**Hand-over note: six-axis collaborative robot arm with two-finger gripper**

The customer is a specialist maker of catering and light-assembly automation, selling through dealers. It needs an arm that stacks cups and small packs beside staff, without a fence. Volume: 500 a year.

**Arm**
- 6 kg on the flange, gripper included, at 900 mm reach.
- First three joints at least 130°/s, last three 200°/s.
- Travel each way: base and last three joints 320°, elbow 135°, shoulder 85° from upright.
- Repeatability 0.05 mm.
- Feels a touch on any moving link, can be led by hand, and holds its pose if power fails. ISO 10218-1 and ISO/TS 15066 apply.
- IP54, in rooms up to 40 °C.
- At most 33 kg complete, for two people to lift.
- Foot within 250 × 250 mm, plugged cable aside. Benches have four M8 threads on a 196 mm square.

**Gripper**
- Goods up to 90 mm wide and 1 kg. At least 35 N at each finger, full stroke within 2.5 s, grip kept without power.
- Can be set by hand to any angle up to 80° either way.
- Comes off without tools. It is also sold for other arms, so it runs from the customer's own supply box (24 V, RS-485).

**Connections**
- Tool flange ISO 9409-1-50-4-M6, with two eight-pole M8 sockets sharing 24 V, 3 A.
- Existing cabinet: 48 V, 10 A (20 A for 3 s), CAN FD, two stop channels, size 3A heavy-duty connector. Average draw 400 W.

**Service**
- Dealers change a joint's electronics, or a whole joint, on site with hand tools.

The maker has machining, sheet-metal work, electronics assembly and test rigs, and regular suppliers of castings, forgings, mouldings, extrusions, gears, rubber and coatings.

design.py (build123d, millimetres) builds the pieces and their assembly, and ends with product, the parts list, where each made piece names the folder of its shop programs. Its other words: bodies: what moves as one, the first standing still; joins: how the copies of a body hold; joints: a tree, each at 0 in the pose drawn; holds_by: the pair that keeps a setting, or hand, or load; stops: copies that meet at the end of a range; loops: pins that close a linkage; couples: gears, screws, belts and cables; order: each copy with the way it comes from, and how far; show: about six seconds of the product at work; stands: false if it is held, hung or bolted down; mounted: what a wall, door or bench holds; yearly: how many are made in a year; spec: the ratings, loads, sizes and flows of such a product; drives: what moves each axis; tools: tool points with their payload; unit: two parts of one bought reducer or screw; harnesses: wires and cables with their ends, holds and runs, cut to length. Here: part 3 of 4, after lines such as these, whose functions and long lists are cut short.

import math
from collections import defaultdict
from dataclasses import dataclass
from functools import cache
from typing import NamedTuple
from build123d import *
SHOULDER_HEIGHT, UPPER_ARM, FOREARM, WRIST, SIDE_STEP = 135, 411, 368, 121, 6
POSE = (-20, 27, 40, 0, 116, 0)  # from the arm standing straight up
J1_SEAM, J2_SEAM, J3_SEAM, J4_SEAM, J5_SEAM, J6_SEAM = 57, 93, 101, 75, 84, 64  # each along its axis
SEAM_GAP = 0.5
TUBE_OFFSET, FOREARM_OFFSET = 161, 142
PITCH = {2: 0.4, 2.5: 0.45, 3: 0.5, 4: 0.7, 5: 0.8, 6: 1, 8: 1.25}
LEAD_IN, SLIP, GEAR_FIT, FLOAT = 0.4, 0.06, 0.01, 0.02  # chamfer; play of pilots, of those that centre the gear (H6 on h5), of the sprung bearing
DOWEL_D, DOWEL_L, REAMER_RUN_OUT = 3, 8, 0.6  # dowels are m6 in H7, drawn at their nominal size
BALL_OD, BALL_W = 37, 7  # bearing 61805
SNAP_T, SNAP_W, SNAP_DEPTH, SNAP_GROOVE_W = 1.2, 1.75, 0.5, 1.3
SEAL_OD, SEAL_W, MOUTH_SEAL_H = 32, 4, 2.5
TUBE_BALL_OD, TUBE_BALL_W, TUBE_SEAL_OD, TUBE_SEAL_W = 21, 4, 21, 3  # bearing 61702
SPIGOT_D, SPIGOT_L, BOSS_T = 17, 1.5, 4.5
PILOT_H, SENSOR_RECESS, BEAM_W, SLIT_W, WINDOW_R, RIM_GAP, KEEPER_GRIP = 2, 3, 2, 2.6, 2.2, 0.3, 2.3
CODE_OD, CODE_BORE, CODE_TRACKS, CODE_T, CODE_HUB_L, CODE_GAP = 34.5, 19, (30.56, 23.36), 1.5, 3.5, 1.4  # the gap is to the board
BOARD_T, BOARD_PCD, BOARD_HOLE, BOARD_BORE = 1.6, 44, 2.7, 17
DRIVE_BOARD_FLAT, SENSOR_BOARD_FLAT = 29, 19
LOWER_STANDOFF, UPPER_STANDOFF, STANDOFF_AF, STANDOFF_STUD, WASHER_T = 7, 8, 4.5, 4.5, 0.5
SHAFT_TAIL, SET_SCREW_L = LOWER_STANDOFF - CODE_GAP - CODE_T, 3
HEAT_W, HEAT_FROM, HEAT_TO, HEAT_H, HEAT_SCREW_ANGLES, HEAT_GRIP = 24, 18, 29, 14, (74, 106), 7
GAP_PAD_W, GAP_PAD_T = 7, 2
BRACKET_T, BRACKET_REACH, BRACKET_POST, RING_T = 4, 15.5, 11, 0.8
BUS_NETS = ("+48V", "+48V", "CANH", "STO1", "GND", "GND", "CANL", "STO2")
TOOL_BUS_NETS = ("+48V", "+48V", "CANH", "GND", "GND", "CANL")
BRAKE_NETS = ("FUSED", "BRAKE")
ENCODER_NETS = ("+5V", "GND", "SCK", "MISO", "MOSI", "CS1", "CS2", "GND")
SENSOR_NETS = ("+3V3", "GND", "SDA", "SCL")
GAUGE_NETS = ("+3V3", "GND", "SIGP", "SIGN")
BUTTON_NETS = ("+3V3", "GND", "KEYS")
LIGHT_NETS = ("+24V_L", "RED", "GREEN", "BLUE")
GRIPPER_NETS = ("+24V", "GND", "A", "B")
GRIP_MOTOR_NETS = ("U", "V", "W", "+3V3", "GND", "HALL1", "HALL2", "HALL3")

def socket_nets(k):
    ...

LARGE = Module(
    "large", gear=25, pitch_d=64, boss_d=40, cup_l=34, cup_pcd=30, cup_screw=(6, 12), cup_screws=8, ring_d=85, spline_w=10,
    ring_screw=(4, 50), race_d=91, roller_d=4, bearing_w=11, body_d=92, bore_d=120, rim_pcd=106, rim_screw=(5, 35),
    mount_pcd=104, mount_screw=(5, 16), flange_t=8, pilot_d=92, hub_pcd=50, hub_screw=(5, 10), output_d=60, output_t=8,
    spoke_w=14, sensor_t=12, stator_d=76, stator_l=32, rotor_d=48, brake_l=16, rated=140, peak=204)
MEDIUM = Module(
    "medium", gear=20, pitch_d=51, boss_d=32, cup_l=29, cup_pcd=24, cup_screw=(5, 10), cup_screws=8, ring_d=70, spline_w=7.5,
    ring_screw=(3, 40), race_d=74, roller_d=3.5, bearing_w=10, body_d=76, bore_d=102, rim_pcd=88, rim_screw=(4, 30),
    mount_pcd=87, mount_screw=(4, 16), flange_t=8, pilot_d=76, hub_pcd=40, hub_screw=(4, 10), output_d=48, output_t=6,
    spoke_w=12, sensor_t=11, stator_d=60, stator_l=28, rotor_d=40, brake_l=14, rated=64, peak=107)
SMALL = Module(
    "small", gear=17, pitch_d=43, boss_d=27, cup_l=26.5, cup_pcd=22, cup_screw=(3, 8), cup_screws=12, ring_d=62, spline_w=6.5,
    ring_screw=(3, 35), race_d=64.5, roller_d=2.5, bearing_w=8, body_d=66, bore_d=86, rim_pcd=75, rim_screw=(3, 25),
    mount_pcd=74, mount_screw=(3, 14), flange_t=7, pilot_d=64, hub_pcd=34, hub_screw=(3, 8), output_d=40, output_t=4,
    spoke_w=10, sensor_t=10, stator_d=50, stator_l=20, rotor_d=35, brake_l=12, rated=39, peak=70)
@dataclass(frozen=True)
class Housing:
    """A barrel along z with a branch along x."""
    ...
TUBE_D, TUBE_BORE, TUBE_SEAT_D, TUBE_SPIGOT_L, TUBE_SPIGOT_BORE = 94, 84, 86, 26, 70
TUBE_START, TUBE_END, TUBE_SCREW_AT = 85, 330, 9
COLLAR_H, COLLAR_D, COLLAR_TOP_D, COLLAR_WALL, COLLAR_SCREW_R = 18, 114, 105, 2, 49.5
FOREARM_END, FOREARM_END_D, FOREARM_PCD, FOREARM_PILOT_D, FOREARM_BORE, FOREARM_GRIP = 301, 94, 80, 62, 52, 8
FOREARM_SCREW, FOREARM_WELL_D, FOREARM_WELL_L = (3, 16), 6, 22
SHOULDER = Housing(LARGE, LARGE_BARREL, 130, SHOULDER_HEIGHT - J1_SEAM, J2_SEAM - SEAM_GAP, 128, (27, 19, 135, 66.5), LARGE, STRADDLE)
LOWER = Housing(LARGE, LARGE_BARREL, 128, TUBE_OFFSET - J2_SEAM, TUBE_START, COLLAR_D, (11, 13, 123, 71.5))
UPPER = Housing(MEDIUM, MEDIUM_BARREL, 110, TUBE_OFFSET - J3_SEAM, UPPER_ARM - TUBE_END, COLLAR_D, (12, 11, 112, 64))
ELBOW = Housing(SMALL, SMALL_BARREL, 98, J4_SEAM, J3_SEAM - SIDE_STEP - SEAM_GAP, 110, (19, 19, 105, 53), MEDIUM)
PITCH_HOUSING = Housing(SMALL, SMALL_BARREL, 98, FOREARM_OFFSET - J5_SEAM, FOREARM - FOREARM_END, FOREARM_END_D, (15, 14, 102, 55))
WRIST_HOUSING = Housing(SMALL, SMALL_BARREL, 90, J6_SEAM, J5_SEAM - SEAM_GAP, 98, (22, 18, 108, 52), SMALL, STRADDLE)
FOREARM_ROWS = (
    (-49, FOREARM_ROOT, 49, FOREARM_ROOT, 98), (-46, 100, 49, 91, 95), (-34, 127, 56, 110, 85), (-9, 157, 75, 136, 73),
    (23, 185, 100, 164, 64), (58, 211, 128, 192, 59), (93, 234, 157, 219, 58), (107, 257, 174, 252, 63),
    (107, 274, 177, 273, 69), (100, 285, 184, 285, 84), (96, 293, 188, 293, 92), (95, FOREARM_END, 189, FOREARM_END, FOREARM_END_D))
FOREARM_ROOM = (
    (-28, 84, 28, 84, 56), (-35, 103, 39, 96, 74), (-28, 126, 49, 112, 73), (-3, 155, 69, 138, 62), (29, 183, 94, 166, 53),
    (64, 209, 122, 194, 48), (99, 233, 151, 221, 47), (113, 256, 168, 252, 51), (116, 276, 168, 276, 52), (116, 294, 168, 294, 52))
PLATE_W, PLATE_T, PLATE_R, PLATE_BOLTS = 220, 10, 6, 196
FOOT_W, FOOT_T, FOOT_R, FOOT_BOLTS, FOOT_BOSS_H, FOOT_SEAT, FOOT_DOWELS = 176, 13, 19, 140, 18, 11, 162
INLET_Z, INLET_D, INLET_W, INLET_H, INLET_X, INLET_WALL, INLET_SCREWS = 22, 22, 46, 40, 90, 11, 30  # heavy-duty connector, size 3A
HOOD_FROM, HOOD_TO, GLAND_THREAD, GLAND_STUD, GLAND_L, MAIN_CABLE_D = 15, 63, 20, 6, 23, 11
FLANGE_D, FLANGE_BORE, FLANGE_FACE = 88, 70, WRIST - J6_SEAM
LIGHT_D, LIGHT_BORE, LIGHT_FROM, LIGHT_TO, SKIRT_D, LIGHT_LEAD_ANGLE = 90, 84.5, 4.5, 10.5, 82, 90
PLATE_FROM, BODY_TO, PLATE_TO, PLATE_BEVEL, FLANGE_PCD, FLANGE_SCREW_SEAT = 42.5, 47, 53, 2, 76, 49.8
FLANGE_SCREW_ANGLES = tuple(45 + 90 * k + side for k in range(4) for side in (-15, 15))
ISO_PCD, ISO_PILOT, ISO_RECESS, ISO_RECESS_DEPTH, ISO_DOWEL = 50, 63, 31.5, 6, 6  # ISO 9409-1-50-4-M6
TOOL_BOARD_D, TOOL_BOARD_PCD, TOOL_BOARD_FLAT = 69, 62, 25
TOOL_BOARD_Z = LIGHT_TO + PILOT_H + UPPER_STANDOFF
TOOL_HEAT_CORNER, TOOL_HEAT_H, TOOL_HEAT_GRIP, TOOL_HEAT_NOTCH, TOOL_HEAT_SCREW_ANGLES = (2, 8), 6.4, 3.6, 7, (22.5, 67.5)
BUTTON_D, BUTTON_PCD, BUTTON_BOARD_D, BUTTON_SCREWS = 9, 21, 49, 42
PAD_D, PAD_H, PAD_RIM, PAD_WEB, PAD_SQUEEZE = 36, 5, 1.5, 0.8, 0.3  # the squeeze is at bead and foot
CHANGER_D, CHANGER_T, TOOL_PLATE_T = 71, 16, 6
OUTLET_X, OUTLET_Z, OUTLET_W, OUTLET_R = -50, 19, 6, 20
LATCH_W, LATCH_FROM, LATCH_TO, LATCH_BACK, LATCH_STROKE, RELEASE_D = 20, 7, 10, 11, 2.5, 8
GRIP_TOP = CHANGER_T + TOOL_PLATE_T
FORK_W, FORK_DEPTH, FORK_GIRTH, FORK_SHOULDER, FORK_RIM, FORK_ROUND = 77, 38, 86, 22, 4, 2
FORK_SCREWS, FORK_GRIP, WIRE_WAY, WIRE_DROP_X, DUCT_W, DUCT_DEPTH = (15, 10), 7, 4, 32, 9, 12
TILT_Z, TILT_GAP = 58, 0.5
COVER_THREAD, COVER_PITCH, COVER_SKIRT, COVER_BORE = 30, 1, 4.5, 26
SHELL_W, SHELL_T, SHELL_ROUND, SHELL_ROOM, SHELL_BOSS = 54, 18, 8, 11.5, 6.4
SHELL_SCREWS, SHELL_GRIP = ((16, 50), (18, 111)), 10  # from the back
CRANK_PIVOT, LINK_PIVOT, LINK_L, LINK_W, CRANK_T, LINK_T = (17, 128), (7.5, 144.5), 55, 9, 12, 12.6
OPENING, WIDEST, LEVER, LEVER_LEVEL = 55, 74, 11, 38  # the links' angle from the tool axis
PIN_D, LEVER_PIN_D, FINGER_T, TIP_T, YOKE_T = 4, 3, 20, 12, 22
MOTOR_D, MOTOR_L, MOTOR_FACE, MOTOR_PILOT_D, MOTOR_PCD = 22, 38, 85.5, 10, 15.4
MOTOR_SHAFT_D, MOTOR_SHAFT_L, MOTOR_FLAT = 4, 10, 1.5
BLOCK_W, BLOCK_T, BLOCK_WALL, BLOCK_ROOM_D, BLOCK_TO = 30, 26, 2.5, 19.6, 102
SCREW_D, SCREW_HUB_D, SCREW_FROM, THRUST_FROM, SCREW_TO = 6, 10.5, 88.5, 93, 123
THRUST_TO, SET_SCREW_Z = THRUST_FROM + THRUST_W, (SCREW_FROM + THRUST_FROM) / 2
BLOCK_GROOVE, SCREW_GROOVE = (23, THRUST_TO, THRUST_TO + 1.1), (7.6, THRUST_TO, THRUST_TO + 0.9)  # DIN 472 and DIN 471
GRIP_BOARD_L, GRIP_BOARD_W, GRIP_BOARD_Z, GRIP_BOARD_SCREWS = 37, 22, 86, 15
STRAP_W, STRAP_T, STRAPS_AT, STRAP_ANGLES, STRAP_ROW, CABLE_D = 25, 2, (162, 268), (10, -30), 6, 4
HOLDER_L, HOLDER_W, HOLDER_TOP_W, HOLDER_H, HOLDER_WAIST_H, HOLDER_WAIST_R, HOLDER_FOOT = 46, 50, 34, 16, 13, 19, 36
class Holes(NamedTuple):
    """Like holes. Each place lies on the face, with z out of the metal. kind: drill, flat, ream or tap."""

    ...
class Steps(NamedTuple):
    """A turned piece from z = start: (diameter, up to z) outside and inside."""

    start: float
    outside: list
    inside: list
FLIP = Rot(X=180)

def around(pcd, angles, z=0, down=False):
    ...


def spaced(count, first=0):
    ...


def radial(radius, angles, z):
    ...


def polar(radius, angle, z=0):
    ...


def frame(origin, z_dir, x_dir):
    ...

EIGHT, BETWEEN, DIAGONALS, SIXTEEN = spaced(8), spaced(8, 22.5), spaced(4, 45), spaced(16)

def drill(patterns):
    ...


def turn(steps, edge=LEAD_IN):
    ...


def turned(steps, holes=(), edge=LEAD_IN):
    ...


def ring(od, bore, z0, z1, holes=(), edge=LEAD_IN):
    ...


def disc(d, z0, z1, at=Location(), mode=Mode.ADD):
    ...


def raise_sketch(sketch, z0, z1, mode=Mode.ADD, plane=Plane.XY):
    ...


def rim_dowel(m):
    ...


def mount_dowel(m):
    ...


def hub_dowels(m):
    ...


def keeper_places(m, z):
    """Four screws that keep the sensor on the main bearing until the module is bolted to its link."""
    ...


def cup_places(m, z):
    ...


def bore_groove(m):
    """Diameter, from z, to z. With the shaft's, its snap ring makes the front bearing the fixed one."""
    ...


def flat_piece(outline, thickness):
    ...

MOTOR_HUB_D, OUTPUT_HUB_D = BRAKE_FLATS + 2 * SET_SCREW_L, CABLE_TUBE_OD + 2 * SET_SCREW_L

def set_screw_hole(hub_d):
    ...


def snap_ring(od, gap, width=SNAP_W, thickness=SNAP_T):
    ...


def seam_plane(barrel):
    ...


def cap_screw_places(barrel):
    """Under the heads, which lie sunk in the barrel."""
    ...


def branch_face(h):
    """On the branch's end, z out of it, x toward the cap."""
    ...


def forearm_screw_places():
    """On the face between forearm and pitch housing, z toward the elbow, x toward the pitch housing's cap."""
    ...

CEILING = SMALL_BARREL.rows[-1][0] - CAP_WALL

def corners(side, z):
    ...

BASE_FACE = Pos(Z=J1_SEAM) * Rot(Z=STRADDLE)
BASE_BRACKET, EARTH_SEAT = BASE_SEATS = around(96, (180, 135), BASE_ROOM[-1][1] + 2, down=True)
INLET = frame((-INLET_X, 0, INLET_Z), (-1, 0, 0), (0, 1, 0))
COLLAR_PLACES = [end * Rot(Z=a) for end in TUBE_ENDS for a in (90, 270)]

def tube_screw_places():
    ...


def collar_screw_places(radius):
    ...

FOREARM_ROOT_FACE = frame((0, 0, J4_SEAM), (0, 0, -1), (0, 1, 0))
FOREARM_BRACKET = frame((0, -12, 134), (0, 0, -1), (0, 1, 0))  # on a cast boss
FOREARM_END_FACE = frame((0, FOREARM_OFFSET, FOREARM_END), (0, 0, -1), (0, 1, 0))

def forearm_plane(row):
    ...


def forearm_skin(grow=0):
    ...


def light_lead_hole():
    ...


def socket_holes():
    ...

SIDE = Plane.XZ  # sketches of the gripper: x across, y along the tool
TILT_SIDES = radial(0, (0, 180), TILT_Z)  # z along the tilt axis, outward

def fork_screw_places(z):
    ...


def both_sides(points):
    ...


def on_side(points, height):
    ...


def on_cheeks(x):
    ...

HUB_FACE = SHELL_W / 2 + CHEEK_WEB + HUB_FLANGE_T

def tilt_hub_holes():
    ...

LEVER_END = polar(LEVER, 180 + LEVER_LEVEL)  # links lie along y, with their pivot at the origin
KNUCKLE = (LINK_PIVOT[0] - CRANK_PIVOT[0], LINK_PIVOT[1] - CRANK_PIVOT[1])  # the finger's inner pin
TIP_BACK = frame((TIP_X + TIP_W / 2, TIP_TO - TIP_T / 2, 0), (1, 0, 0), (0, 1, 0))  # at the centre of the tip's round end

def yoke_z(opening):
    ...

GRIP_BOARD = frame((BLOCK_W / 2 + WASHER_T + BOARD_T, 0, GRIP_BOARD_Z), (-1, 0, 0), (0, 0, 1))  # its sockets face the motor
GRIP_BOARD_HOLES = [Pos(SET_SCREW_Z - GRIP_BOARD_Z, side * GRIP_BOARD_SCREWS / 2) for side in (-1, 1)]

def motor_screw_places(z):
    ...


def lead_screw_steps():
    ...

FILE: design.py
def lead_screw_holes():
    return [Holes([Pos(Z=SCREW_FROM) * FLIP], MOTOR_SHAFT_D, MOTOR_FACE + MOTOR_SHAFT_L + 0.5 - SCREW_FROM, "ream"),
            Holes(radial(SCREW_HUB_D / 2, [180], SET_SCREW_Z), 2.5, SCREW_HUB_D / 2 - 1, "tap")]


def make_lead_screw():
    with BuildPart() as screw:
        turn(lead_screw_steps(), 0)
        for z in (BLOCK_TO, SCREW_TO):
            chamfer(screw.edges().filter_by(GeomType.CIRCLE).filter_by_position(Axis.Z, z - 0.1, z + 0.1).sort_by(SortBy.RADIUS)[-1], LEAD_IN)
        drill(lead_screw_holes())
    return screw.part


def make_gripper_board():
    with BuildSketch() as outline:
        RectangleRounded(GRIP_BOARD_L, GRIP_BOARD_W, 1)
        with Locations(*GRIP_BOARD_HOLES):
            Circle(BOARD_HOLE / 2, mode=Mode.SUBTRACT)
    return flat_piece(outline.sketch, BOARD_T)


def motor_threads():
    return [Holes(motor_screw_places(MOTOR_FACE), 2, 4.2, "tap")]


def make_grip_motor():
    tail, nose = MOTOR_FACE - MOTOR_L, MOTOR_FACE + PILOT_H
    steps = Steps(tail, [(MOTOR_D - 4, tail + 2), (MOTOR_D, MOTOR_FACE), (MOTOR_PILOT_D, nose)], [(0, MOTOR_FACE - 8), (MOTOR_SHAFT_D + SLIP, nose)])
    return turned(steps, motor_threads())


def make_grip_motor_shaft():
    with BuildPart() as shaft:
        add(ring(MOTOR_SHAFT_D - GEAR_FIT, 0, MOTOR_FACE - 7.9, MOTOR_FACE + MOTOR_SHAFT_L, edge=0.3))
        with Locations((-MOTOR_FLAT, 0, SCREW_FROM)):
            Box(MOTOR_SHAFT_D, MOTOR_SHAFT_D, MOTOR_SHAFT_L, align=(Align.MAX, Align.CENTER, Align.MIN), mode=Mode.SUBTRACT)
    return shaft.part


def make_block_circlip():
    return snap_ring(BLOCK_GROOVE[0], 5, 1.9, 1)


def make_screw_circlip():
    return snap_ring(SCREW_GROOVE[0] + 3, 1, 1.5, 0.8)


# ================================================================ Cable straps
STRAP_EYE, HOLDER_EYE = TUBE_D / 2 + STRAP_T + CABLE_D / 2, TUBE_D / 2 + HOLDER_WAIST_H - CABLE_D / 2
WAIST = [(a + b) / 2 for a, b in zip(*FOREARM_ROWS[STRAP_ROW - 1:STRAP_ROW + 1])]
FOREARM_EYE = forearm_plane(WAIST).location * Pos(0, -35) * Rot(Y=24)


def make_tube_strap():
    with BuildSketch() as band:
        Circle(TUBE_D / 2 + STRAP_T)
        Circle(TUBE_D / 2, mode=Mode.SUBTRACT)
        with Locations((STRAP_EYE, 0)):
            Circle(CABLE_D / 2 + STRAP_T - 0.3)
            Circle(CABLE_D / 2 + 0.1, mode=Mode.SUBTRACT)
    with BuildPart() as strap:
        raise_sketch(band.sketch, -STRAP_W / 2, STRAP_W / 2)
    return strap.part


def holder_wrap(grow=0):
    """What the lower strap goes round: the tube and the holder's waist."""
    centre = TUBE_D / 2 + HOLDER_WAIST_H - HOLDER_WAIST_R
    angle = math.degrees(math.acos((TUBE_D / 2 - HOLDER_WAIST_R) / centre))
    low, high = polar(TUBE_D / 2 + grow, angle), polar(HOLDER_WAIST_R + grow, angle) + Vector(centre, 0)
    with BuildSketch() as wrap:
        with BuildLine():
            ThreePointArc(low, (-TUBE_D / 2 - grow, 0), (low.X, -low.Y))
            Line((low.X, -low.Y), (high.X, -high.Y))
            ThreePointArc((high.X, -high.Y), (centre + HOLDER_WAIST_R + grow, 0), high)
            Line(high, low)
        make_face()
    return wrap.sketch


def make_cable_holder(seat=True):
    """A rubber saddle with two lips. The strap lies between them, and presses the cable into its groove."""
    top = TUBE_D / 2 + HOLDER_H
    with BuildSketch() as lip:
        Polygon((HOLDER_FOOT, -HOLDER_W / 2), (top, -HOLDER_TOP_W / 2), (top, HOLDER_TOP_W / 2), (HOLDER_FOOT, HOLDER_W / 2), align=None)
        fillet(lip.vertices().group_by(Axis.X)[-1], 7)
    with BuildSketch() as groove:
        with Locations((HOLDER_EYE + HOLDER_H / 2, 0)):
            SlotCenterToCenter(HOLDER_H, CABLE_D)
    mouth = offset(groove.sketch, CABLE_D / 2)
    with BuildPart() as holder:
        for z in (-HOLDER_L / 2, STRAP_W / 2 + 0.5):
            raise_sketch(lip.sketch, z, z + (HOLDER_L - STRAP_W) / 2 - 0.5)
        fillet(holder.faces().filter_by(Axis.Z).edges().filter_by(lambda e: e.center().X > HOLDER_FOOT + 1), 2)
        raise_sketch(lip.sketch & holder_wrap(), -STRAP_W / 2 - 3, STRAP_W / 2 + 3)
        if seat:
            disc(TUBE_D, -HOLDER_L, HOLDER_L, mode=Mode.SUBTRACT)
        raise_sketch(groove.sketch, -HOLDER_L, HOLDER_L, Mode.SUBTRACT)
        for z in (-HOLDER_L, STRAP_W / 2):
            raise_sketch(mouth, z, z + HOLDER_L - STRAP_W / 2, Mode.SUBTRACT)
    return holder.part


def make_holder_strap():
    with BuildPart() as strap:
        raise_sketch(holder_wrap(STRAP_T), -STRAP_W / 2, STRAP_W / 2)
        raise_sketch(holder_wrap(), -STRAP_W, STRAP_W, Mode.SUBTRACT)
    return strap.part


def make_forearm_strap():
    with BuildPart() as strap:
        add(forearm_skin(STRAP_T))
        with Locations(FOREARM_EYE):
            Box(90, 160, STRAP_W - 3, mode=Mode.INTERSECT)
            Cylinder(CABLE_D / 2 + 2 * STRAP_T, STRAP_W - 4)
            Cylinder(CABLE_D / 2 + 0.1, STRAP_W, mode=Mode.SUBTRACT)
        add(forearm_skin(0.05), mode=Mode.SUBTRACT)
    return strap.part


# ================================================================ Where everything stands
BASE = Pos(Z=PLATE_T) * Rot(Z=-90)
AXIS_1 = BASE * Rot(Z=POSE[0])
AXIS_2 = AXIS_1 * Pos(Z=SHOULDER_HEIGHT) * Rot(Y=POSE[1])
AXIS_3 = AXIS_2 * Pos(0, SIDE_STEP, UPPER_ARM) * Rot(Y=POSE[2])
AXIS_4 = AXIS_3 * Rot(Z=POSE[3])
AXIS_5 = AXIS_4 * Pos(Z=FOREARM) * Rot(Y=POSE[4])
AXIS_6 = AXIS_5 * Rot(Z=POSE[5])
ARM_TUBE = AXIS_2 * frame((0, TUBE_OFFSET, TUBE_START), (0, 0, 1), (1, 0, 0))
FLANGE = AXIS_6 * Pos(Z=J6_SEAM)
CHANGER = FLANGE * Pos(Z=FLANGE_FACE)
GRIPPER = CHANGER
LINKS = ("base", "shoulder", "upper arm", "elbow", "forearm", "wrist", "flange")


class Joint(NamedTuple):
    number: int
    axis: Axis
    housing: Housing
    name: str  # of the housing
    mouth: Location  # the module's frame on the housing
    output: Location  # the same frame on the link that holds the torque sensor
    carrier: str
    driven: str


def on_branch(mouth, housing):
    return mouth * branch_face(housing) * Pos(Z=SEAM_GAP) * Rot(Z=housing.clock)


MOUTHS = (
    AXIS_1 * frame((0, 0, J1_SEAM), (0, 0, 1), (0, 1, 0)),
    AXIS_2 * frame((0, J2_SEAM, 0), (0, 1, 0), (0, 0, 1)),
    AXIS_2 * frame((0, J3_SEAM, UPPER_ARM), (0, 1, 0), (0, 0, -1)),
    AXIS_3 * frame((0, 0, J4_SEAM), (0, 0, -1), (0, 1, 0)),
    AXIS_4 * frame((0, J5_SEAM, FOREARM), (0, 1, 0), (0, 0, -1)),
    AXIS_5 * frame((0, 0, J6_SEAM), (0, 0, -1), (0, 1, 0)))
J1, J2, J3, J4, J5, J6 = JOINTS = (
    Joint(1, AXIS_1.z_axis, SHOULDER, "Shoulder housing", MOUTHS[0], BASE * BASE_FACE, "shoulder", "base"),
    Joint(2, AXIS_2.y_axis, LOWER, "Lower arm housing", MOUTHS[1], on_branch(MOUTHS[0], SHOULDER), "upper arm", "shoulder"),
    Joint(3, AXIS_3.y_axis, UPPER, "Upper arm housing", MOUTHS[2], on_branch(MOUTHS[3], ELBOW), "upper arm", "elbow"),
    Joint(4, AXIS_4.z_axis, ELBOW, "Elbow housing", MOUTHS[3], AXIS_4 * FOREARM_ROOT_FACE, "elbow", "forearm"),
    Joint(5, AXIS_5.y_axis, PITCH_HOUSING, "Pitch housing", MOUTHS[4], on_branch(MOUTHS[5], WRIST_HOUSING), "forearm", "wrist"),
    Joint(6, AXIS_6.z_axis, WRIST_HOUSING, "Wrist housing", MOUTHS[5], FLANGE * FLIP, "wrist", "flange"))

places, bodies, joins, order, named = defaultdict(list), defaultdict(list), [], [], {}


def put(piece, body, *spots):
    """Sets copies of a piece on a body, and gives their names."""
    names = [f"{piece}-{len(places[piece]) + k}" for k in range(1, len(spots) + 1)]
    places[piece] += spots
    bodies[body] += names
    return names


def last(piece):
    return f"{piece}-{len(places[piece])}"


def point(place, *xyz):
    return [round(v, 3) for v in (place * Pos(Vector(*xyz))).position]


def way(place, *xyz):
    return [round(v, 6) for v in (place * Pos(Vector(*xyz))).position - place.position]


def fit(copies, place, side=1, travel=200):
    """A step of assembly: the copies come in along the place's z, from that side."""
    return {"put": copies, "from": way(place, 0, 0, side), "travel": travel}


def join(copies, other, how):
    joins.extend([copy, other[0], how] for copy in copies)
    return copies


def screws(size, body, place, spots, travel=160):
    """A step that drives a circle of screws."""
    return fit(put(f"Screw M{size[0]}x{size[1]}", body, *[place * spot for spot in spots]), place * spots[0], 1, travel)


def one_by_one(piece, body, place, spots):
    return [fit(put(piece, body, place * spot), place * spot, 1, 16) for spot in spots]


def dowel(body, spot, seat):
    return fit(join(put("Dowel 3x8", body, spot * Pos(Z=-DOWEL_L / 2)), seat, "press"), spot, 1, 20)


def group(name, steps):
    order.append({"group": name, "steps": steps})
    return [f"@{name}"]


# On the boards' screws: over the cable tube, beside the bus socket, and on the sensor board
TOP_BRACKET, SIDE_BRACKET = around(BOARD_PCD, [225])[0] * Rot(Z=180), around(BOARD_PCD, [315])[0] * Rot(Z=70)


def top_bracket(m):
    return Pos(Z=m.z_top) * TOP_BRACKET


def side_bracket(m):
    return Pos(Z=m.z_top) * SIDE_BRACKET


def sensor_bracket(m):
    return Pos(Z=m.z_gauges - WASHER_T - BOARD_T) * TOP_BRACKET * FLIP


def build_module(j):
    m, fixed, out, rotor = j.housing.module, j.carrier, j.driven, f"J{j.number} rotor"

    def at(z):
        return j.mouth * Pos(Z=z)

    def sized(piece, body):
        return put(f"{piece} {m.name}", body, j.output if body == out else j.mouth)

    def rear(copies):
        return fit(copies, j.mouth)

    def front(copies):
        return fit(copies, j.mouth, -1)

    def rotor_bearing(z):
        return put("Rotor bearing outer ring", fixed, at(z)) + join(put("Rotor bearing inner ring", rotor, at(z)), shaft, "press")

    def standoffs(length, z):
        return rear(put(f"Standoff {length}", fixed, *[j.mouth * spot for spot in around(BOARD_PCD, DIAGONALS, z)]))

    def encoder_ring(piece, body, place, hub_d):
        return [rear(put(piece, body, place)), *one_by_one("Set screw M2.5x3", body, place, set_screw_hole(hub_d)[0].places)]

    case, plate, shaft = sized("Motor housing", fixed), sized("End plate", fixed), sized("Rotor shaft", rotor)
    stator, brake = join(sized("Stator", fixed), case, "glue"), sized("Brake", fixed)
    magnets, cam = join(sized("Magnet ring", rotor), shaft, "glue"), join(sized("Wave generator", rotor), shaft, "press")
    flange, sensor, cup = sized("Output flange", out), sized("Torque sensor", out), sized("Flexspline", out)
    tube, heat_block = join(sized("Cable tube", out), flange, "press"), put("Heat block", fixed, at(m.z_encoder))
    foil = join(put(f"Gauge foil {m.name}", out, j.output * Pos(Z=m.z_gauges) * FLIP), sensor, "glue")
    side_post, top_post = put("Cable bracket", fixed, j.mouth * side_bracket(m), j.mouth * top_bracket(m))
    sensor_post, fixed_bearing = put("Cable bracket", out, j.output * sensor_bracket(m)), rotor_bearing(m.z_front_ball)
    join(fixed_bearing[:1], case, "press")
    board_z = m.z_gauges - WASHER_T
    rotor_group = group(rotor, [{"put": shaft}, rear(magnets)])
    output_group = group(f"J{j.number} output shaft", [
        {"put": flange},
        *[dowel(out, j.output * spot * FLIP, flange) for spot in hub_dowels(m)],
        rear(tube),
        rear(cup),
        *[screws(m.cup_screw, out, j.output, cup_places(m, m.z_cup + BOSS_T)[first::2]) for first in (0, 1)]])
    named[j.number] = dict(stator=stator[0], magnets=magnets[0], cam=cam[0], cup=cup[0], brake=brake[0], foil=foil[0],
                           side=side_post, top=top_post, front=sensor_post[0])
    steps = [
        {"put": case},
        dowel(fixed, j.mouth * mount_dowel(m)[0] * Pos(Z=-0.5), case),
        rear(fixed_bearing),
        rear(put("Bore snap ring", fixed, at(bore_groove(m)[1]))),
        rear(stator),
        rear(rotor_group),  # a sleeve through the seal's bore backs the inner ring
        front(put("Shaft snap ring", rotor, at(m.z_front_ball - SNAP_T))),
        rear(rotor_bearing(m.z_rear_ball)),
        rear(put("Wave spring", fixed, at(m.z_rear_ball + BALL_W))),
        rear(plate),
        screws((3, 16), fixed, j.mouth, around(m.plate_pcd, DIAGONALS, m.z_brake)),
        front(join(put("Shaft seal", fixed, at(m.z_motor)), case, "press")),
        front(cam),
        front(join(put("Tube seal", rotor, at(m.z_spline - TUBE_SEAL_W)), cam, "press")),
        front(sized("Circular spline", fixed)),
        front(sized("Gear housing", fixed)),
        front(sized("Main bearing inner ring", fixed) + sized("Main bearing outer ring", out)),
        screws(m.ring_screw, fixed, j.mouth, around(m.ring_pcd, SIXTEEN, m.z_bearing, down=True)),
        front(output_group),
        rear(join(put("Tube bearing outer ring", rotor, at(m.z_tube_ball)), shaft, "press")
             + join(put("Tube bearing inner ring", out, at(m.z_tube_ball)), tube, "press")),
        front(join(put(f"Gear seal {m.name}", fixed, at(m.z_bearing + SEAL_W) * FLIP), [last(f"Main bearing inner ring {m.name}")], "press")),
        front(sensor),
        front(foil),
        screws((3, 6), out, j.output, keeper_places(m, m.z_rim - KEEPER_GRIP)),
        screws(m.hub_screw, out, j.output, around(m.hub_pcd, BETWEEN, m.z_gauges + m.hub_screw[0], down=True)),
        front(put("Nylon washer", out, *[j.output * spot for spot in around(BOARD_PCD, DIAGONALS[::2], board_z)])),
        front(put("Sensor board", out, j.output * Pos(Z=board_z) * FLIP)),
        front(sensor_post),
        screws((2.5, 6), out, j.output, around(BOARD_PCD, DIAGONALS[:1], board_z - BOARD_T, down=True)),
        screws((2.5, 10), out, j.output, [sensor_bracket(m) * Pos(Z=BRACKET_T)]),
        rear(brake + sized("Brake disc", rotor)),
        screws((2.5, 12), fixed, j.mouth, around(m.brake_pcd, spaced(3), m.z_brake + 7)),
        *encoder_ring("Motor encoder ring", rotor, at(m.z_reading - CODE_GAP) * FLIP, MOTOR_HUB_D),
        standoffs(LOWER_STANDOFF, m.z_encoder),
        rear(put("Reading board", fixed, at(m.z_reading + BOARD_T) * FLIP)),
        standoffs(UPPER_STANDOFF, m.z_reading + BOARD_T),
        *encoder_ring("Output encoder ring", out, at(m.z_reading + BOARD_T + CODE_GAP), OUTPUT_HUB_D),  # set on a feeler gauge
        rear(heat_block),
        screws((2.5, 12), fixed, j.mouth, around(BOARD_PCD, HEAT_SCREW_ANGLES, m.z_encoder + HEAT_GRIP)),
        rear(join(put("Gap pad", fixed, at(m.z_encoder + HEAT_H) * Pos(Y=HEAT_TO)), heat_block, "glue")),
        rear(put("Drive board", fixed, at(m.z_drive))),
        rear([side_post, top_post]),
        screws((2.5, 6), fixed, j.mouth, around(BOARD_PCD, DIAGONALS[:2], m.z_top)),
        screws((2.5, 10), fixed, j.mouth, [bracket(m) * Pos(Z=BRACKET_T) for bracket in (top_bracket, side_bracket)])]
    named[j.number]["closed"] = steps[-1]["put"][-1]
    return group(f"J{j.number} module", steps)


def module_onto(j, link):
    """Steps: the main bearing's outer ring is screwed to the link, through the notches of the module's flange."""
    m = j.housing.module
    return [dowel(j.driven, j.output * rim_dowel(m)[0], link), fit(build_module(j), j.mouth),
            screws(m.rim_screw, j.driven, j.output, around(m.rim_pcd, EIGHT, m.z_bearing_end))]


def sealed_housing(j):
    """Steps: the mouth seal is pressed into the barrel. A fitting sleeve guards its lip while the module goes through."""
    m = j.housing.module
    seal = put(f"Mouth seal {m.name}", j.carrier, j.mouth * Pos(Z=m.z_relief - SEAL_W))
    return [{"put": housings[j.number]}, fit(join(seal, housings[j.number], "press"), j.mouth, -1, 30)]


def mounting_screws(j):
    m = j.housing.module
    step = screws(m.mount_screw, j.carrier, j.mouth, around(m.mount_pcd, BETWEEN, m.z_web))
    named[j.number]["mounted"] = step["put"][-1]
    return step


housings = {j.number: put(j.name, j.carrier, j.mouth) for j in JOINTS}
mounting_plate, base = put("Mounting plate", "base", BASE), put("Base", "base", BASE)

forearm, adapter = put("Forearm", "forearm", AXIS_4), put("Flange adapter", "flange", FLANGE)
inlet = put("Base socket", "base", BASE * INLET)
FOREARM_JOINT = AXIS_4 * FOREARM_END_FACE

base_group = group("base", [
    {"put": base},
    fit(inlet, BASE * INLET),
    screws((3, 8), "base", BASE * INLET, around(INLET_SCREWS, (0, 180), 3)),
    fit(put("Cable bracket", "base", BASE * BASE_BRACKET * Rot(Z=180)), BASE, -1),
    screws((3, 8), "base", BASE, [BASE_BRACKET * Pos(Z=BRACKET_T), EARTH_SEAT * Pos(Z=RING_T)])])
forearm_post = put("Cable bracket", "forearm", AXIS_4 * FOREARM_BRACKET)
forearm_post_screw = screws((3, 8), "forearm", AXIS_4, [FOREARM_BRACKET * Pos(Z=BRACKET_T)])
arm_steps = [
    {"put": mounting_plate},
    fit(join(put("Dowel 5x12", "base", *[BASE * spot for spot in around(FOOT_DOWELS, (90, 270), -6)]), mounting_plate, "press"), BASE),
    fit(base_group, BASE),
    screws((8, 20), "base", BASE, corners(FOOT_BOLTS, FOOT_SEAT)),
    *module_onto(J1, base), fit(group("shoulder", sealed_housing(J1)), J1.mouth), mounting_screws(J1),
    *module_onto(J2, housings[1]), fit(group("lower arm housing", sealed_housing(J2)), J2.mouth), mounting_screws(J2),
    fit(join(put("Arm tube", "upper arm", ARM_TUBE), housings[2], "glue"), ARM_TUBE),  # retaining compound takes up the spigots' play
    fit(group("upper arm housing", sealed_housing(J3)), ARM_TUBE),
    *one_by_one("Button screw M5x12", "upper arm", ARM_TUBE, tube_screw_places()),
    *[{"put": put("Collar half", "upper arm", ARM_TUBE * half), "path": [way(ARM_TUBE * half, 0, 0, COLLAR_H), way(ARM_TUBE * half, 0, 60, 0)]}
      for half in COLLAR_PLACES],
    *one_by_one("Screw M2.5x6", "upper arm", ARM_TUBE, [half * spot for half in COLLAR_PLACES for spot in collar_screw_places(COLLAR_SCREW_R)]),
    fit(group("elbow", [*sealed_housing(J4), *module_onto(J3, housings[4])]), J3.mouth, -1), mounting_screws(J3),
    fit(group("forearm", [
        *sealed_housing(J5),
        dowel("forearm", FOREARM_JOINT * around(FOREARM_PCD, [180])[0], housings[5]),
        fit(forearm, FOREARM_JOINT),
        screws(FOREARM_SCREW, "forearm", FOREARM_JOINT * Pos(Z=FOREARM_GRIP), forearm_screw_places(), 40),
        fit(forearm_post, AXIS_4, -1), forearm_post_screw,
        *module_onto(J4, forearm)]), J4.mouth, -1), mounting_screws(J4),
    fit(group("wrist", [*sealed_housing(J6), *module_onto(J5, housings[6])]), J5.mouth, -1), mounting_screws(J5),
    fit(group("flange", [{"put": adapter}, *module_onto(J6, adapter)]), J6.mouth, -1), mounting_screws(J6)]
join(housings[3], ["Arm tube-1"], "glue")

flange_body = group("flange body", [
    {"put": put("Flange body", "flange", FLANGE)},
    *one_by_one("Tool socket", "flange", FLANGE, socket_holes()[0].places)])
TOOL_HEAT = FLANGE * Pos(Z=LIGHT_TO + PILOT_H)
tool_heat_block = put("Tool heat block", "flange", TOOL_HEAT)
flange_steps = [
    fit(join(put("Light strip", "flange", FLANGE), adapter, "glue"), FLANGE),
    fit(join(put("Light ring", "flange", FLANGE), adapter, "glue"), FLANGE),
    fit(put(f"Standoff {UPPER_STANDOFF}", "flange", *[FLANGE * spot for spot in around(TOOL_BOARD_PCD, DIAGONALS, LIGHT_TO + PILOT_H)]), FLANGE),
    fit(tool_heat_block, FLANGE),
    screws((2.5, 10), "flange", TOOL_HEAT, around(TOOL_BOARD_PCD, TOOL_HEAT_SCREW_ANGLES, TOOL_HEAT_GRIP)),
    fit(join(put("Gap pad", "flange", TOOL_HEAT * Pos(*TOOL_HEAT_CORNER) * Pos(HEAT_W / 2, GAP_PAD_W, TOOL_HEAT_H)), tool_heat_block, "glue"), FLANGE),
    fit(put("Tool board", "flange", FLANGE * Pos(Z=TOOL_BOARD_Z)), FLANGE),
    screws((2.5, 6), "flange", FLANGE, around(TOOL_BOARD_PCD, DIAGONALS, TOOL_BOARD_Z + BOARD_T)),
    fit(flange_body, FLANGE),
    fit(put("Flange plate", "flange", FLANGE), FLANGE),
    screws((3, 45), "flange", FLANGE, around(FLANGE_PCD, FLANGE_SCREW_ANGLES, FLANGE_SCREW_SEAT))]

BUTTON_BOARD = J6.mouth * Pos(Z=CEILING - PAD_H - BOARD_T)
wrist_cap = group("wrist cap", [
    {"put": put("Wrist cap", "wrist", J6.mouth)},
    fit(put("Button pad", "wrist", J6.mouth * Pos(Z=CEILING - PAD_H)), J6.mouth, -1),
    fit(put("Button board", "wrist", BUTTON_BOARD), J6.mouth, -1),
    fit(put("Tapping screw 2.2x6.5", "wrist", *[BUTTON_BOARD * spot for spot in around(BUTTON_SCREWS, (90, 270), down=True)]), J6.mouth, -1)])


def cap_steps(j):
    barrel, size = j.housing.barrel, j.housing.module.name
    return [fit(join(put(f"Cap gasket {size}", j.carrier, j.mouth * seam_plane(barrel).location), housings[j.number], "glue"), j.mouth),
            fit(wrist_cap if j is J6 else put(f"Cap {size}", j.carrier, j.mouth), j.mouth, 1, 110),
            *one_by_one("Tapping screw 2.2x9.5", j.carrier, j.mouth, cap_screw_places(barrel))]


# ---------------------------------------------------------------- Gripper
HANDS = {"right": GRIPPER, "left": GRIPPER * Rot(Z=180)}
SWING = polar(LINK_L, 90 - OPENING)
front_shell, back_shell = put("Gripper shell", "gripper", HANDS["left"]), put("Gripper back shell", "gripper", GRIPPER)
YOKE = GRIPPER * SIDE.location * Pos(Y=yoke_z(OPENING))
finger_joints, loops, linkage = [], [], [{"put": put("Yoke", "yoke", YOKE)}]
for hand, half in HANDS.items():
    side = half * SIDE.location
    crank_at, link_at = (side * Pos(*pivot) * Rot(Z=-OPENING) for pivot in (CRANK_PIVOT, LINK_PIVOT))
    finger_at = side * Pos(*CRANK_PIVOT) * Pos(SWING)
    crank, link, finger = put("Finger crank", f"{hand} crank", crank_at), put("Finger link", f"{hand} link", link_at), put("Finger", f"{hand} finger", finger_at)
    pad_at = finger_at * TIP_BACK * FLIP
    crank_edge, link_edge = crank_at * Pos(X=LINK_W / 2) * Rot(Y=90), link_at * Pos(X=-LINK_W / 2) * Rot(Y=-90)
    knuckles = [finger_at * Pos(x, y, -FINGER_T / 2) for x, y in ((0, 0), KNUCKLE)]
    linkage += [
        fit(crank, GRIPPER, 1, 60),
        fit(join(put("Pin 3x22", f"{hand} crank", crank_at * Pos(LEVER_END) * Pos(Z=-YOKE_T / 2)), crank, "press"), side, 1, 40),
        fit(link, side, 1, 40),
        fit(finger, GRIPPER, 1, 60),
        fit(join(put("Pin 4x20", f"{hand} finger", *knuckles), finger, "press"), side, 1, 40),
        fit(join(put("Link cover", f"{hand} link", link_edge), link, "press"), link_edge, 1, 20),
        fit(join(put("Crank cover", f"{hand} crank", crank_edge), crank, "press"), crank_edge, 1, 10),
        fit(join(put("Finger pad", f"{hand} finger", pad_at), finger, "press"), pad_at, 1, 15)]
    pivot = way(side, 0, 0, -1)
    finger_joints += [
        {"name": f"{hand} crank", "type": "hinge", "on": "gripper", "moves": f"{hand} crank", "at": point(crank_at), "axis": pivot},
        {"name": f"{hand} link", "type": "hinge", "on": "gripper", "moves": f"{hand} link", "at": point(link_at), "axis": pivot},
        {"name": f"{hand} finger", "type": "hinge", "on": f"{hand} crank", "moves": f"{hand} finger", "at": point(finger_at), "axis": pivot}]
    loops += [
        {"between": ["yoke", f"{hand} crank"], "type": "slot", "at": point(crank_at, LEVER_END), "axis": pivot, "along": way(side, 1, 0, 0)},
        {"between": [f"{hand} finger", f"{hand} link"], "at": point(finger_at, *KNUCKLE), "axis": pivot}]

lead_screw = put("Lead screw", "lead screw", GRIPPER)
spindle = group("spindle", [
    {"put": lead_screw},
    fit(put("Screw bearing outer ring", "gripper", GRIPPER * Pos(Z=THRUST_FROM))
        + join(put("Screw bearing inner ring", "lead screw", GRIPPER * Pos(Z=THRUST_FROM)), lead_screw, "press"), GRIPPER, 1, 40),
    fit(put("Shaft circlip", "lead screw", GRIPPER * Pos(Z=THRUST_TO)), GRIPPER, 1, 40)])
BOARD_AT = GRIPPER * GRIP_BOARD
drive_steps = [
    {"put": put("Drive block", "gripper", GRIPPER)},
    fit(put("Grip motor", "gripper", GRIPPER) + put("Grip motor shaft", "lead screw", GRIPPER), GRIPPER, -1, 30),
    screws((2, 6), "gripper", GRIPPER, motor_screw_places(MOTOR_FACE + BLOCK_WALL), 40),
    fit(spindle, GRIPPER, 1, 40),
    fit(put("Bore circlip", "gripper", GRIPPER * Pos(Z=THRUST_TO)), GRIPPER, 1, 40),
    *one_by_one("Set screw M2.5x3", "lead screw", GRIPPER, radial(MOTOR_FLAT + SET_SCREW_L, [180], SET_SCREW_Z)),
    fit(put("Nylon washer", "gripper", *[BOARD_AT * spot * Pos(Z=BOARD_T) for spot in GRIP_BOARD_HOLES]), BOARD_AT, -1, 20),
    fit(put("Gripper board", "gripper", BOARD_AT), BOARD_AT, -1, 20),
    screws((2.5, 6), "gripper", BOARD_AT, [spot * FLIP for spot in GRIP_BOARD_HOLES], 20)]
linkage.append(fit(group("grip drive", drive_steps), GRIPPER, -1, 40))


def hub_screws(half):
    """Steps: the screws of both hubs that go into the shell on that side of the gripper."""
    spots = [[side * place for place in tilt_hub_holes()[0].places if (side * place).position.Y * half > 0] for side in TILT_SIDES]
    return [fit(put("Button screw M3x10", "gripper", *[GRIPPER * spot for spot in pair]), GRIPPER * pair[0], 1, 20) for pair in spots]


BACK = GRIPPER * SIDE.location
gripper = group("gripper", [
    {"put": front_shell},
    fit(join(put("Pin 4x28", "gripper", *[GRIPPER * spot for spot in on_side(both_sides([CRANK_PIVOT, LINK_PIVOT]), -14)]), front_shell, "press"), BACK),
    fit(group("tool side", [
        {"put": put("Tool plate", "flange", GRIPPER)},
        fit(put("Gripper bracket", "flange", GRIPPER), GRIPPER),
        screws((4, 12), "flange", GRIPPER, fork_screw_places(GRIP_TOP + FORK_GRIP))]), GRIPPER, -1),
    *one_by_one("Tilt hub", "gripper", GRIPPER, TILT_SIDES),
    *hub_screws(1),
    fit(group("linkage", linkage), BACK),
    fit(back_shell, BACK),
    screws((3, 16), "gripper", GRIPPER, on_side(both_sides(SHELL_SCREWS), SHELL_GRIP)),
    *hub_screws(-1),
    *one_by_one("Tilt cover", "flange", GRIPPER, on_cheeks(FORK_W / 2))])
HOLDER, UPPER_STRAP = (AXIS_2 * Pos(0, TUBE_OFFSET, z) * Rot(Z=a) for z, a in zip(STRAPS_AT, STRAP_ANGLES))
holder, holder_strap = put("Cable holder", "upper arm", HOLDER), put("Holder strap", "upper arm", HOLDER)
tool_steps = [
    fit(join(put("Dowel 6x12", "flange", CHANGER * around(ISO_PCD, [90], -6)[0]), ["Flange plate-1"], "press"), CHANGER),
    fit(put("Tool changer", "flange", CHANGER) + put("Changer latch", "changer latch", CHANGER), CHANGER),
    screws((6, 16), "flange", CHANGER, around(ISO_PCD, DIAGONALS, CHANGER_T - 8)),
    fit(gripper, GRIPPER, 1, 40) | {"aside": {"Changer latch-1": way(CHANGER, -LATCH_STROKE, 0, 0)}},
    # The straps close by hook and loop, and the plug by its locking lever
    {"put": holder, "from": way(HOLDER, 1, 0, 0), "travel": 20},
    {"put": join(join(holder_strap, holder, "tie") + put("Tube strap", "upper arm", UPPER_STRAP), ["Arm tube-1"], "tie")
     + join(put("Forearm strap", "forearm", AXIS_4), forearm, "tie"), "in_place": "wound"},
    fit(join(put("Base plug", "base", BASE * INLET), inlet, "clamp"), BASE * INLET, 1, 40),
    fit(put("Cable gland", "base", BASE * INLET * Pos(Z=HOOD_TO)), BASE * INLET, 1, 20)]
closing_steps = [step for j in JOINTS for step in cap_steps(j)]
order += arm_steps + flange_steps + closing_steps + tool_steps

# ================================================================ Wiring but for the gripper's cable
# The controller stands in its own cabinet. Through the base socket it gives 48 V at 10 A, and 20 A for 3 s (two pins a pole), a CAN FD
#   bus, earth, and two stop channels of 48 V, fused at 0.5 A each. It also takes the braking energy.
# The 48 V has a slow fuse of 10 A there; every bus section, to the tool board, has two AWG20 wires and two contacts a pole.
# Stop button: the controller halts the arm with its motors, then opens both channels. Channel 1 shuts the gate drivers down, channel 2
#   is their only supply, each has its own switch in the brake's lead, and each drive reads both back.
# Drive board, one a joint: J3 is the motor, on three half bridges of 100 V, 10 A without end and 25 A at the crest. Behind a fuse of
#   1 A: 5 V and 3.3 V; J4 the brake, with a 33 V clamp that drops it fast; J5 both encoders; J6 the torque sensor; J7 the teaching buttons.
# Tool board, fused at 3 A: makes 24 V at 3 A for the two tool sockets (J2, J3, 1.5 A each, on self-resetting fuses of 2.6 A) and the light ring (J4, 0.5 A).
# Gripper: 24 V at 0.7 A and RS-485 come from its own supply box, by the star-quad cable that is strapped to the arm and the changer's contacts.
#   The stop button cuts that supply too; the lead screw then keeps the grip.
# Gripper board, fused at 1 A: J1 is that supply and line; J2 the gear motor, on three half bridges of 2.5 A at the crest, and its Hall sensors.
BUS_PLUG_X, BUS_PLUG_H, SIGNAL_PLUG_H, TIE_GAP = 17, 18, 6, 4.2
BUS_AMPS = (4.2, 3.6, 2.6, 2, 1.6, 1.2, 0.9)  # in each supply wire, section by section
MOTOR_AMPS = {LARGE: 4.5, MEDIUM: 3, SMALL: 2}  # in each of a phase's two wires
COLOURS = defaultdict(lambda: "white", {
    "+48V": "red", "FUSED": "red", "+24V": "red", "+5V": "orange", "+3V3": "orange", "GND": "black", "CANH": "yellow", "CANL": "green",
    "STO1": "violet", "STO2": "grey", "U": "brown", "V": "blue", "SCL": "yellow", "SCK": "yellow", "SIGN": "green", "GREEN": "green", "BLUE": "blue"})
harnesses = []


def plug(board, ref, **more):
    return {"board": board, "ref": ref, **more}


def leads(copy, place, at, out, row, pitch=1, by="lead"):
    return {"on": copy, "by": by, "at": point(place, *at), "out": way(place, *out), "row": way(place, *row), "pitch": pitch}


def tie(copy, place, *at):
    return {"tie": copy, "at": point(place, *at), "along": way(place, 0, 0, 1)}


def led(place, *points):
    return [point(place, *p) for p in points]


def pin_to_pin(nets, size, amps):
    return [[net, f"a.{pin}", f"b.{pin}", f"{size} PTFE flex {COLOURS[net.split('_')[0]]}", amps] for pin, net in enumerate(nets, 1)]


def harness(name, after, a, b, via, wires, holds=None, cover=None):
    run = {"via": ["a", *via, "b"]} | ({"cover": cover} if cover else {})
    harnesses.append({"name": name, "after": after, "ends": {"a": a, "b": b}, "holds": holds or {}, "runs": [run], "wires": wires})
    return harnesses[-1]


# Free lengths: motor, brake, encoders, gauges, and the torque sensor's lead before, between and after its ties
MODULE_LENGTHS = {LARGE: (105, 55, 37, 45, 36, 162, 33), MEDIUM: (97, 52, 37, 40, 36, 148, 33), SMALL: (93, 52, 37, 37, 36, 133, 33)}
for j in JOINTS:
    m, n, parts = j.housing.module, j.number, named[j.number]
    drive, sensor, top, edge = f"Drive board-{n}", f"Sensor board-{n}", m.z_top, DRIVE_BOARD_FLAT
    motor_l, brake_l, encoder_l, gauge_l, front_l, tube_l, rear_l = MODULE_LENGTHS[m]
    harness(f"J{n} motor", parts["closed"], leads(parts["stator"], j.mouth, (0, m.stator_d / 2, m.z_plate - 4), (0, 0.6, 0.8), (1, 0, 0), 1.2),
            plug(drive, "J3", fitted_in_place=True),
            [motor_l, *led(j.mouth, (0, m.stator_d / 2 + 5, m.z_brake), (-1, edge + 3, top + 6), (-2, 25, top + BUS_PLUG_H + 7))],
            pin_to_pin("UVWUVW", "AWG20" if m is SMALL else "AWG18", MOTOR_AMPS[m]))
    harness(f"J{n} brake", parts["closed"], leads(parts["brake"], j.mouth * Rot(Z=68), (m.stator_d / 2, 0, m.z_encoder - 6), (0.6, 0, 0.8), (0, 1, 0)),
            plug(drive, "J4"), [brake_l, *led(j.mouth, (10, edge + 1.5, top), (10, 24, top + 15))], pin_to_pin(BRAKE_NETS, "AWG26", 0.2), cover="twisted")
    harness(f"J{n} encoders", parts["closed"], plug(f"Reading board-{n}", "J1"), plug(drive, "J5"),
            [encoder_l, *led(j.mouth, (0, -edge - 2, top - 1), (0, -27, top + SIGNAL_PLUG_H + 5))], pin_to_pin(ENCODER_NETS, "AWG30", 0.12))
    harness(f"J{n} gauges", parts["closed"], leads(parts["foil"], j.output, (-(m.hub_d + m.pilot_d) / 4 + 2, 0, m.z_gauges - 0.2), (0, 0, -1), (0, 1, 0), 0.8, "solder"),
            plug(sensor, "J2"), [gauge_l, *led(j.output, (-15, 10, -11))], pin_to_pin(GAUGE_NETS, "AWG32", 0.01), cover="twisted")
    harness(f"J{n} torque sensor", parts["closed"], plug(sensor, "J1"), plug(drive, "J6"),
            [front_l, *led(j.output, (8, -3, -17)), "front tie", tube_l, *led(j.output, (1, -4, m.z_motor)), "rear tie", rear_l, *led(j.mouth, (-2, -10, top + 19))],
            pin_to_pin(SENSOR_NETS, "AWG30", 0.05),
            {"front tie": tie(parts["front"], j.output * sensor_bracket(m), BRACKET_REACH + 2.5, 3.2, 9),
             "rear tie": tie(parts["top"], j.mouth * top_bracket(m), BRACKET_REACH + 2.5, -3.2, 7)}, "twisted")


def through(j):
    """The plug, tie and loop of the bus section that runs through the joint's tube."""
    m = j.housing.module
    return (plug(f"Drive board-{j.number}", "J2", fitted_in_place=True, keyed="both bus sockets are wired alike"),
            tie(named[j.number]["top"], j.mouth * top_bracket(m), BRACKET_REACH + TIE_GAP, 0, 11),
            led(j.mouth, (-BUS_PLUG_X / 2, 0, m.z_top + BUS_PLUG_H + 8)))


def beside(j):
    """The same for the section that passes beside the motor into the housing's branch."""
    m = j.housing.module
    return (plug(f"Drive board-{j.number}", "J1", keyed="both bus sockets are wired alike"),
            tie(named[j.number]["side"], j.mouth * side_bracket(m), BRACKET_REACH + TIE_GAP - 0.5, 2.5, 9),
            led(j.mouth, (BUS_PLUG_X + 8, -2, m.z_top + BUS_PLUG_H + 6)))


def to_branch(j):
    h = j.housing
    return led(j.mouth, (h.module.body_d / 2 + 12, -4, h.module.z_plate + 2), (h.branch_x - 8, 0, h.branch_z))


def up_the_tube(j):
    return led(j.mouth, (0, 0, 0), (0, 0, j.housing.module.z_plate))


def bus_wires(section):
    """Loose, fine-stranded wires, which bear the joints' turns. CANH and CANL are one twisted pair of 120 ohm."""
    far_nets = TOOL_BUS_NETS if section == 6 else BUS_NETS
    pins = [(pin, net) for pin, net in enumerate(BUS_NETS, 1) if net in far_nets]
    kinds = {"+48V": ("AWG20", BUS_AMPS[section]), "GND": ("AWG20", BUS_AMPS[section]), "STO1": ("AWG26", 0.05), "STO2": ("AWG26", 0.1),
             "CANH": ("AWG26 twisted pair", 0.05), "CANL": ("AWG26 twisted pair", 0.05)}
    return [[net, f"a.{a}", f"b.{b}", f"{kinds[net][0]} PTFE flex {COLOURS[net]}", kinds[net][1]] for b, (a, net) in enumerate(pins, 1)]


EARTH_SCREW = "Screw M3x8-4"
BASE_END = (leads(inlet[0], BASE * INLET, (0, 0, 0), (0, 0, -1), (1, 0, 0), 1.6, "solder") | {"after": EARTH_SCREW},
            tie("Cable bracket-1", BASE * BASE_BRACKET, -BRACKET_REACH - TIE_GAP, 0, 8) | {"after": EARTH_SCREW}, led(BASE, (-45, 0, INLET_Z - 3)))
harness("Earth", EARTH_SCREW, leads(inlet[0], BASE * INLET, (0, -6, 0), (0, 0, -1), (1, 0, 0), by="solder"),
        {"on": base[0], "by": "ring M3", "at": point(BASE * EARTH_SEAT), "out": way(BASE * EARTH_SEAT, -1, 0, 0), "row": [0, 0, -1]},
        [125, *led(BASE, (-60, 10, INLET_Z), (-25, 14, INLET_Z + 2))], [["PE", "a.1", "b.1", "0.75 mm2 green-yellow"]])
TOOL_END = (plug("Tool board-1", "J1"), tie(named[6]["front"], J6.output * sensor_bracket(SMALL), BRACKET_REACH + TIE_GAP, 0, 13) | {"after": named[6]["mounted"]},
            led(FLANGE, (2, 0, TOOL_BOARD_Z + 5)))
FOREARM_WAY = [point(AXIS_4, forearm_plane(row).origin) for row in FOREARM_ROOM[3::2]]
FOREARM_OPEN = forearm_post_screw["put"][0]
FOREARM_TIE = tie(forearm_post[0], AXIS_4 * FOREARM_BRACKET, BRACKET_REACH + TIE_GAP, 0, 8) | {"after": FOREARM_OPEN}
# From, the way between the ties, to, the step after which it is plugged, and its free lengths
BUS = (
    (BASE_END, up_the_tube(J1), through(J1), named[1]["mounted"], (73, 210, 35)),
    (beside(J1), to_branch(J1) + up_the_tube(J2), through(J2), named[2]["mounted"], (40, 275, 35)),
    (beside(J2), to_branch(J2) + to_branch(J3)[::-1], beside(J3), named[3]["mounted"], (40, 475, 40)),
    (beside(J4), to_branch(J4) + up_the_tube(J3), through(J3), named[4]["mounted"], (40, 252, 35)),
    (beside(J5), to_branch(J5) + FOREARM_WAY[::-1] + ["forearm", 182] + up_the_tube(J4), through(J4), named[5]["mounted"], (40, 333, 35)),
    (beside(J6), to_branch(J6) + up_the_tube(J5), through(J5), named[6]["mounted"], (40, 228, 35)),
    (through(J6), up_the_tube(J6)[::-1], TOOL_END, "Tool board-1", (35, 146, 22)))
# Sections 1 and 5 are laid and tied in the open base and the open forearm; their tails go through the tube as the module is put on
LAID_EARLY = {0: EARTH_SCREW, 4: FOREARM_OPEN, 6: named[6]["mounted"]}
for section, ((a, tie_a, loop_a), between, (b, tie_b, loop_b), after, lengths) in enumerate(BUS):
    via = [lengths[0], *loop_a, "tie a", lengths[1], *between, "tie b", lengths[2], *loop_b[::-1]]
    late = {"after": after} if section in LAID_EARLY else {}
    holds = {name: late | hold for name, hold in (("tie a", tie_a), ("forearm", FOREARM_TIE), ("tie b", tie_b)) if name in via}
    bus = harness(f"Bus {section + 1}", LAID_EARLY.get(section, after), late | a, late | b, via, bus_wires(section), holds, "ties" if section == 2 else None)
    if "forearm" in via:  # tied up to there, loose through the joint
        bus["runs"] = [{"via": ["a", *via[:via.index("forearm") + 1]], "cover": "ties"}, [*via[via.index("forearm"):], "b"]]

harness("Buttons", named[6]["mounted"], plug("Button board-1", "J1"), plug("Drive board-6", "J7"),
        [80, *led(J6.mouth, (-4, -12, CEILING - 10), (8, -26, CEILING - 14), (18, -16, CEILING - 15))], pin_to_pin(BUTTON_NETS, "AWG30", 0.01))
harness("Light ring", "Tool board-1", leads("Light strip-1", FLANGE * light_lead_hole()[0].places[0], (0, 0, 0), (0, 0, -1), (0, 1, 0), 0.75),
        plug("Tool board-1", "J4", fitted_in_place=True, keyed="by a label"),
        [56, *led(FLANGE, (-5, 23, 13), (-4, 29, TOOL_BOARD_Z), (-3, 24, TOOL_BOARD_Z + 12))], pin_to_pin(LIGHT_NETS, "AWG30", 0.1))
for k, place in enumerate(socket_holes()[0].places):
    harness(f"Tool socket {k + 1}", "@flange body", leads(f"Tool socket-{k + 1}", FLANGE * place, (0, 0, -7), (0, 0, -1), (0, 1, 0), 0.8),
            plug("Tool board-1", f"J{k + 2}", fitted_in_place=True, keyed="each reaches only the nearer socket"), [30, *led(FLANGE * place, (-1, 0, -23))],
            [[*wire[:4], 1.5 if wire[0].startswith(("+24V", "GND")) else 0.1] for wire in pin_to_pin(socket_nets(k), "AWG26", 0)])

harness("Gripper motor", drive_steps[-1]["put"][-1],
        leads("Grip motor-1", GRIPPER * Rot(Z=-25), (MOTOR_D / 2, 0, TILT_Z - 1), (0.6, 0, 0.8), (0, 1, 0), 0.7), plug("Gripper board-1", "J2"),
        [14], [[*wire[:4], 0.8 if wire[0] in "UVW" else 0.02] for wire in pin_to_pin(GRIP_MOTOR_NETS, "AWG28", 0)])
harness("Gripper drive", "@linkage", leads("Tool plate-1", GRIPPER, (10, 0, GRIP_TOP), (0, 0, 1), (0, 1, 0), 0.8),
        plug("Gripper board-1", "J1", fitted_in_place=True),  # down one cheek, and along the tilt axis through its hub
        [88, *led(GRIPPER, (20, 0, GRIP_TOP + 7), (WIRE_DROP_X, 0, GRIP_TOP + DUCT_DEPTH), (WIRE_DROP_X, 0, TILT_Z - COVER_THREAD / 2),
                 (HUB_FACE + 4.5, 0, TILT_Z - 5), (HUB_FACE, 0, TILT_Z), (SHELL_W / 2 - 9, 0, TILT_Z))],
        [[*wire[:4], 0.7 if wire[0] in GRIPPER_NETS[:2] else 0.05] for wire in pin_to_pin(GRIPPER_NETS, "AWG28", 0)], cover="sleeve")
# Service loops for the joints' whole travel: a coil beside the gripper, a bight under the forearm, a loop on the table
WRIST_SLACK, ELBOW_SLACK, TABLE_SLACK = 980, 640, 1160
COIL_R, COIL_TURNS, COIL_FROM, COIL_PITCH = 58, 2, Vector(-60, 70, 33), Vector(20, 45, 0)
WRIST_COIL = led(CHANGER, (OUTLET_X, 15, -12), (-45, 50, -25),
                 *[COIL_FROM + COIL_PITCH * a / 360 + Vector(0, 0, -COIL_R).rotate(Axis.Y, a) for a in range(0, 360 * COIL_TURNS + 1, 60)])
ELBOW_BIGHT = [[-70, -330, 510], [-110, -240, 450], [-50, -180, 420], [30, -210, 430]]  # on the side away from the upper arm
TABLE_LOOP = [[125, -135, 140], [70, -130, 30], [-60, -100, 25], [-200, -90, 40], [-260, -50, 160], [-170, 0, 220], [-110, 20, 100]]  # the table bears it
harnesses.append({
    "name": "Gripper cable",
    "ends": {"changer": {"on": "Tool changer-1", "by": "mould", "at": point(CHANGER, OUTLET_X, 0, OUTLET_Z), "out": way(CHANGER, 0, 0, -1)},
             "box": {"by": "open", "at": [-122, 60, CABLE_D / 2], "out": [0.5, -0.1, 0.85]}},
    "holds": {"forearm": {"by": "Forearm strap-1", "at": point(AXIS_4 * FOREARM_EYE), "along": way(AXIS_4 * FOREARM_EYE, 0, 0, 1)},
              "upper": {"by": "Tube strap-1", "at": point(UPPER_STRAP, STRAP_EYE, 0, 0), "along": way(UPPER_STRAP, 0, 0, 1)},
              "lower": {"by": holder[0], "at": point(HOLDER, HOLDER_EYE, 0, 0), "along": way(HOLDER, 0, 0, 1)}},
    "runs": [["changer", WRIST_SLACK, *WRIST_COIL, "forearm", ELBOW_SLACK, *ELBOW_BIGHT, "upper", 115, "lower", TABLE_SLACK, *TABLE_LOOP, "box"]],
    "cables": [{"kind": "4x0.14 PUR torsion cable", "d": CABLE_D, "from": "changer", "to": "box", "amps": 0.7}]})
GLAND = BASE * INLET * Pos(Z=HOOD_TO + GLAND_L)
harnesses.append({  # its first stretch; it goes on to the cabinet
    "name": "Controller cable",
    "ends": {"gland": {"on": "Cable gland-1", "by": "mould", "at": point(GLAND), "out": way(GLAND, 0, 0, 1)},
             "cabinet": {"by": "open", "at": point(BASE, -INLET_X - 230, 0, MAIN_CABLE_D / 2 - PLATE_T), "out": way(BASE, 1, 0, 0)}},
    "runs": [["gland", 150, "cabinet"]],
    "cables": [{"kind": "5x1.5 + 2x2x0.25 screened cable", "d": MAIN_CABLE_D, "from": "gland", "to": "cabinet", "amps": BUS_AMPS[0]}]})

# ================================================================ Parts list
pieces = {}


def made(name, material, finish, **more):
    pieces[name] = {"folder": name.lower().replace(" ", "_"), "material": material, "finish": finish, **more}


def bought(name, what, finish=None, material=None, grams=None, **more):
    facts = {"finish": finish, "material": material, "grams": grams}
    pieces[name] = {"bought": what, **{key: value for key, value in facts.items() if value}, **more}


def thread(d, start, end, male=False, pitch=None):
    return {"male": male, "d": d, "pitch": pitch or PITCH[d], "from": start, "to": end}


def tapped(patterns):
    return [thread(h.d, point(place), point(place, 0, 0, -h.depth), pitch=h.pitch) for h in patterns for place in h.places]


CAST = "aluminium A356"  # solution treated and aged to T6 before it is machined
WROUGHT, HARD_ALLOY, STEEL = "aluminium 6061-T6", "aluminium 7075-T6", "alloy steel 42CrMo4"
STAINLESS, BRONZE = "stainless steel 303", "phosphor bronze"
made("Mounting plate", WROUGHT, "aluminium")
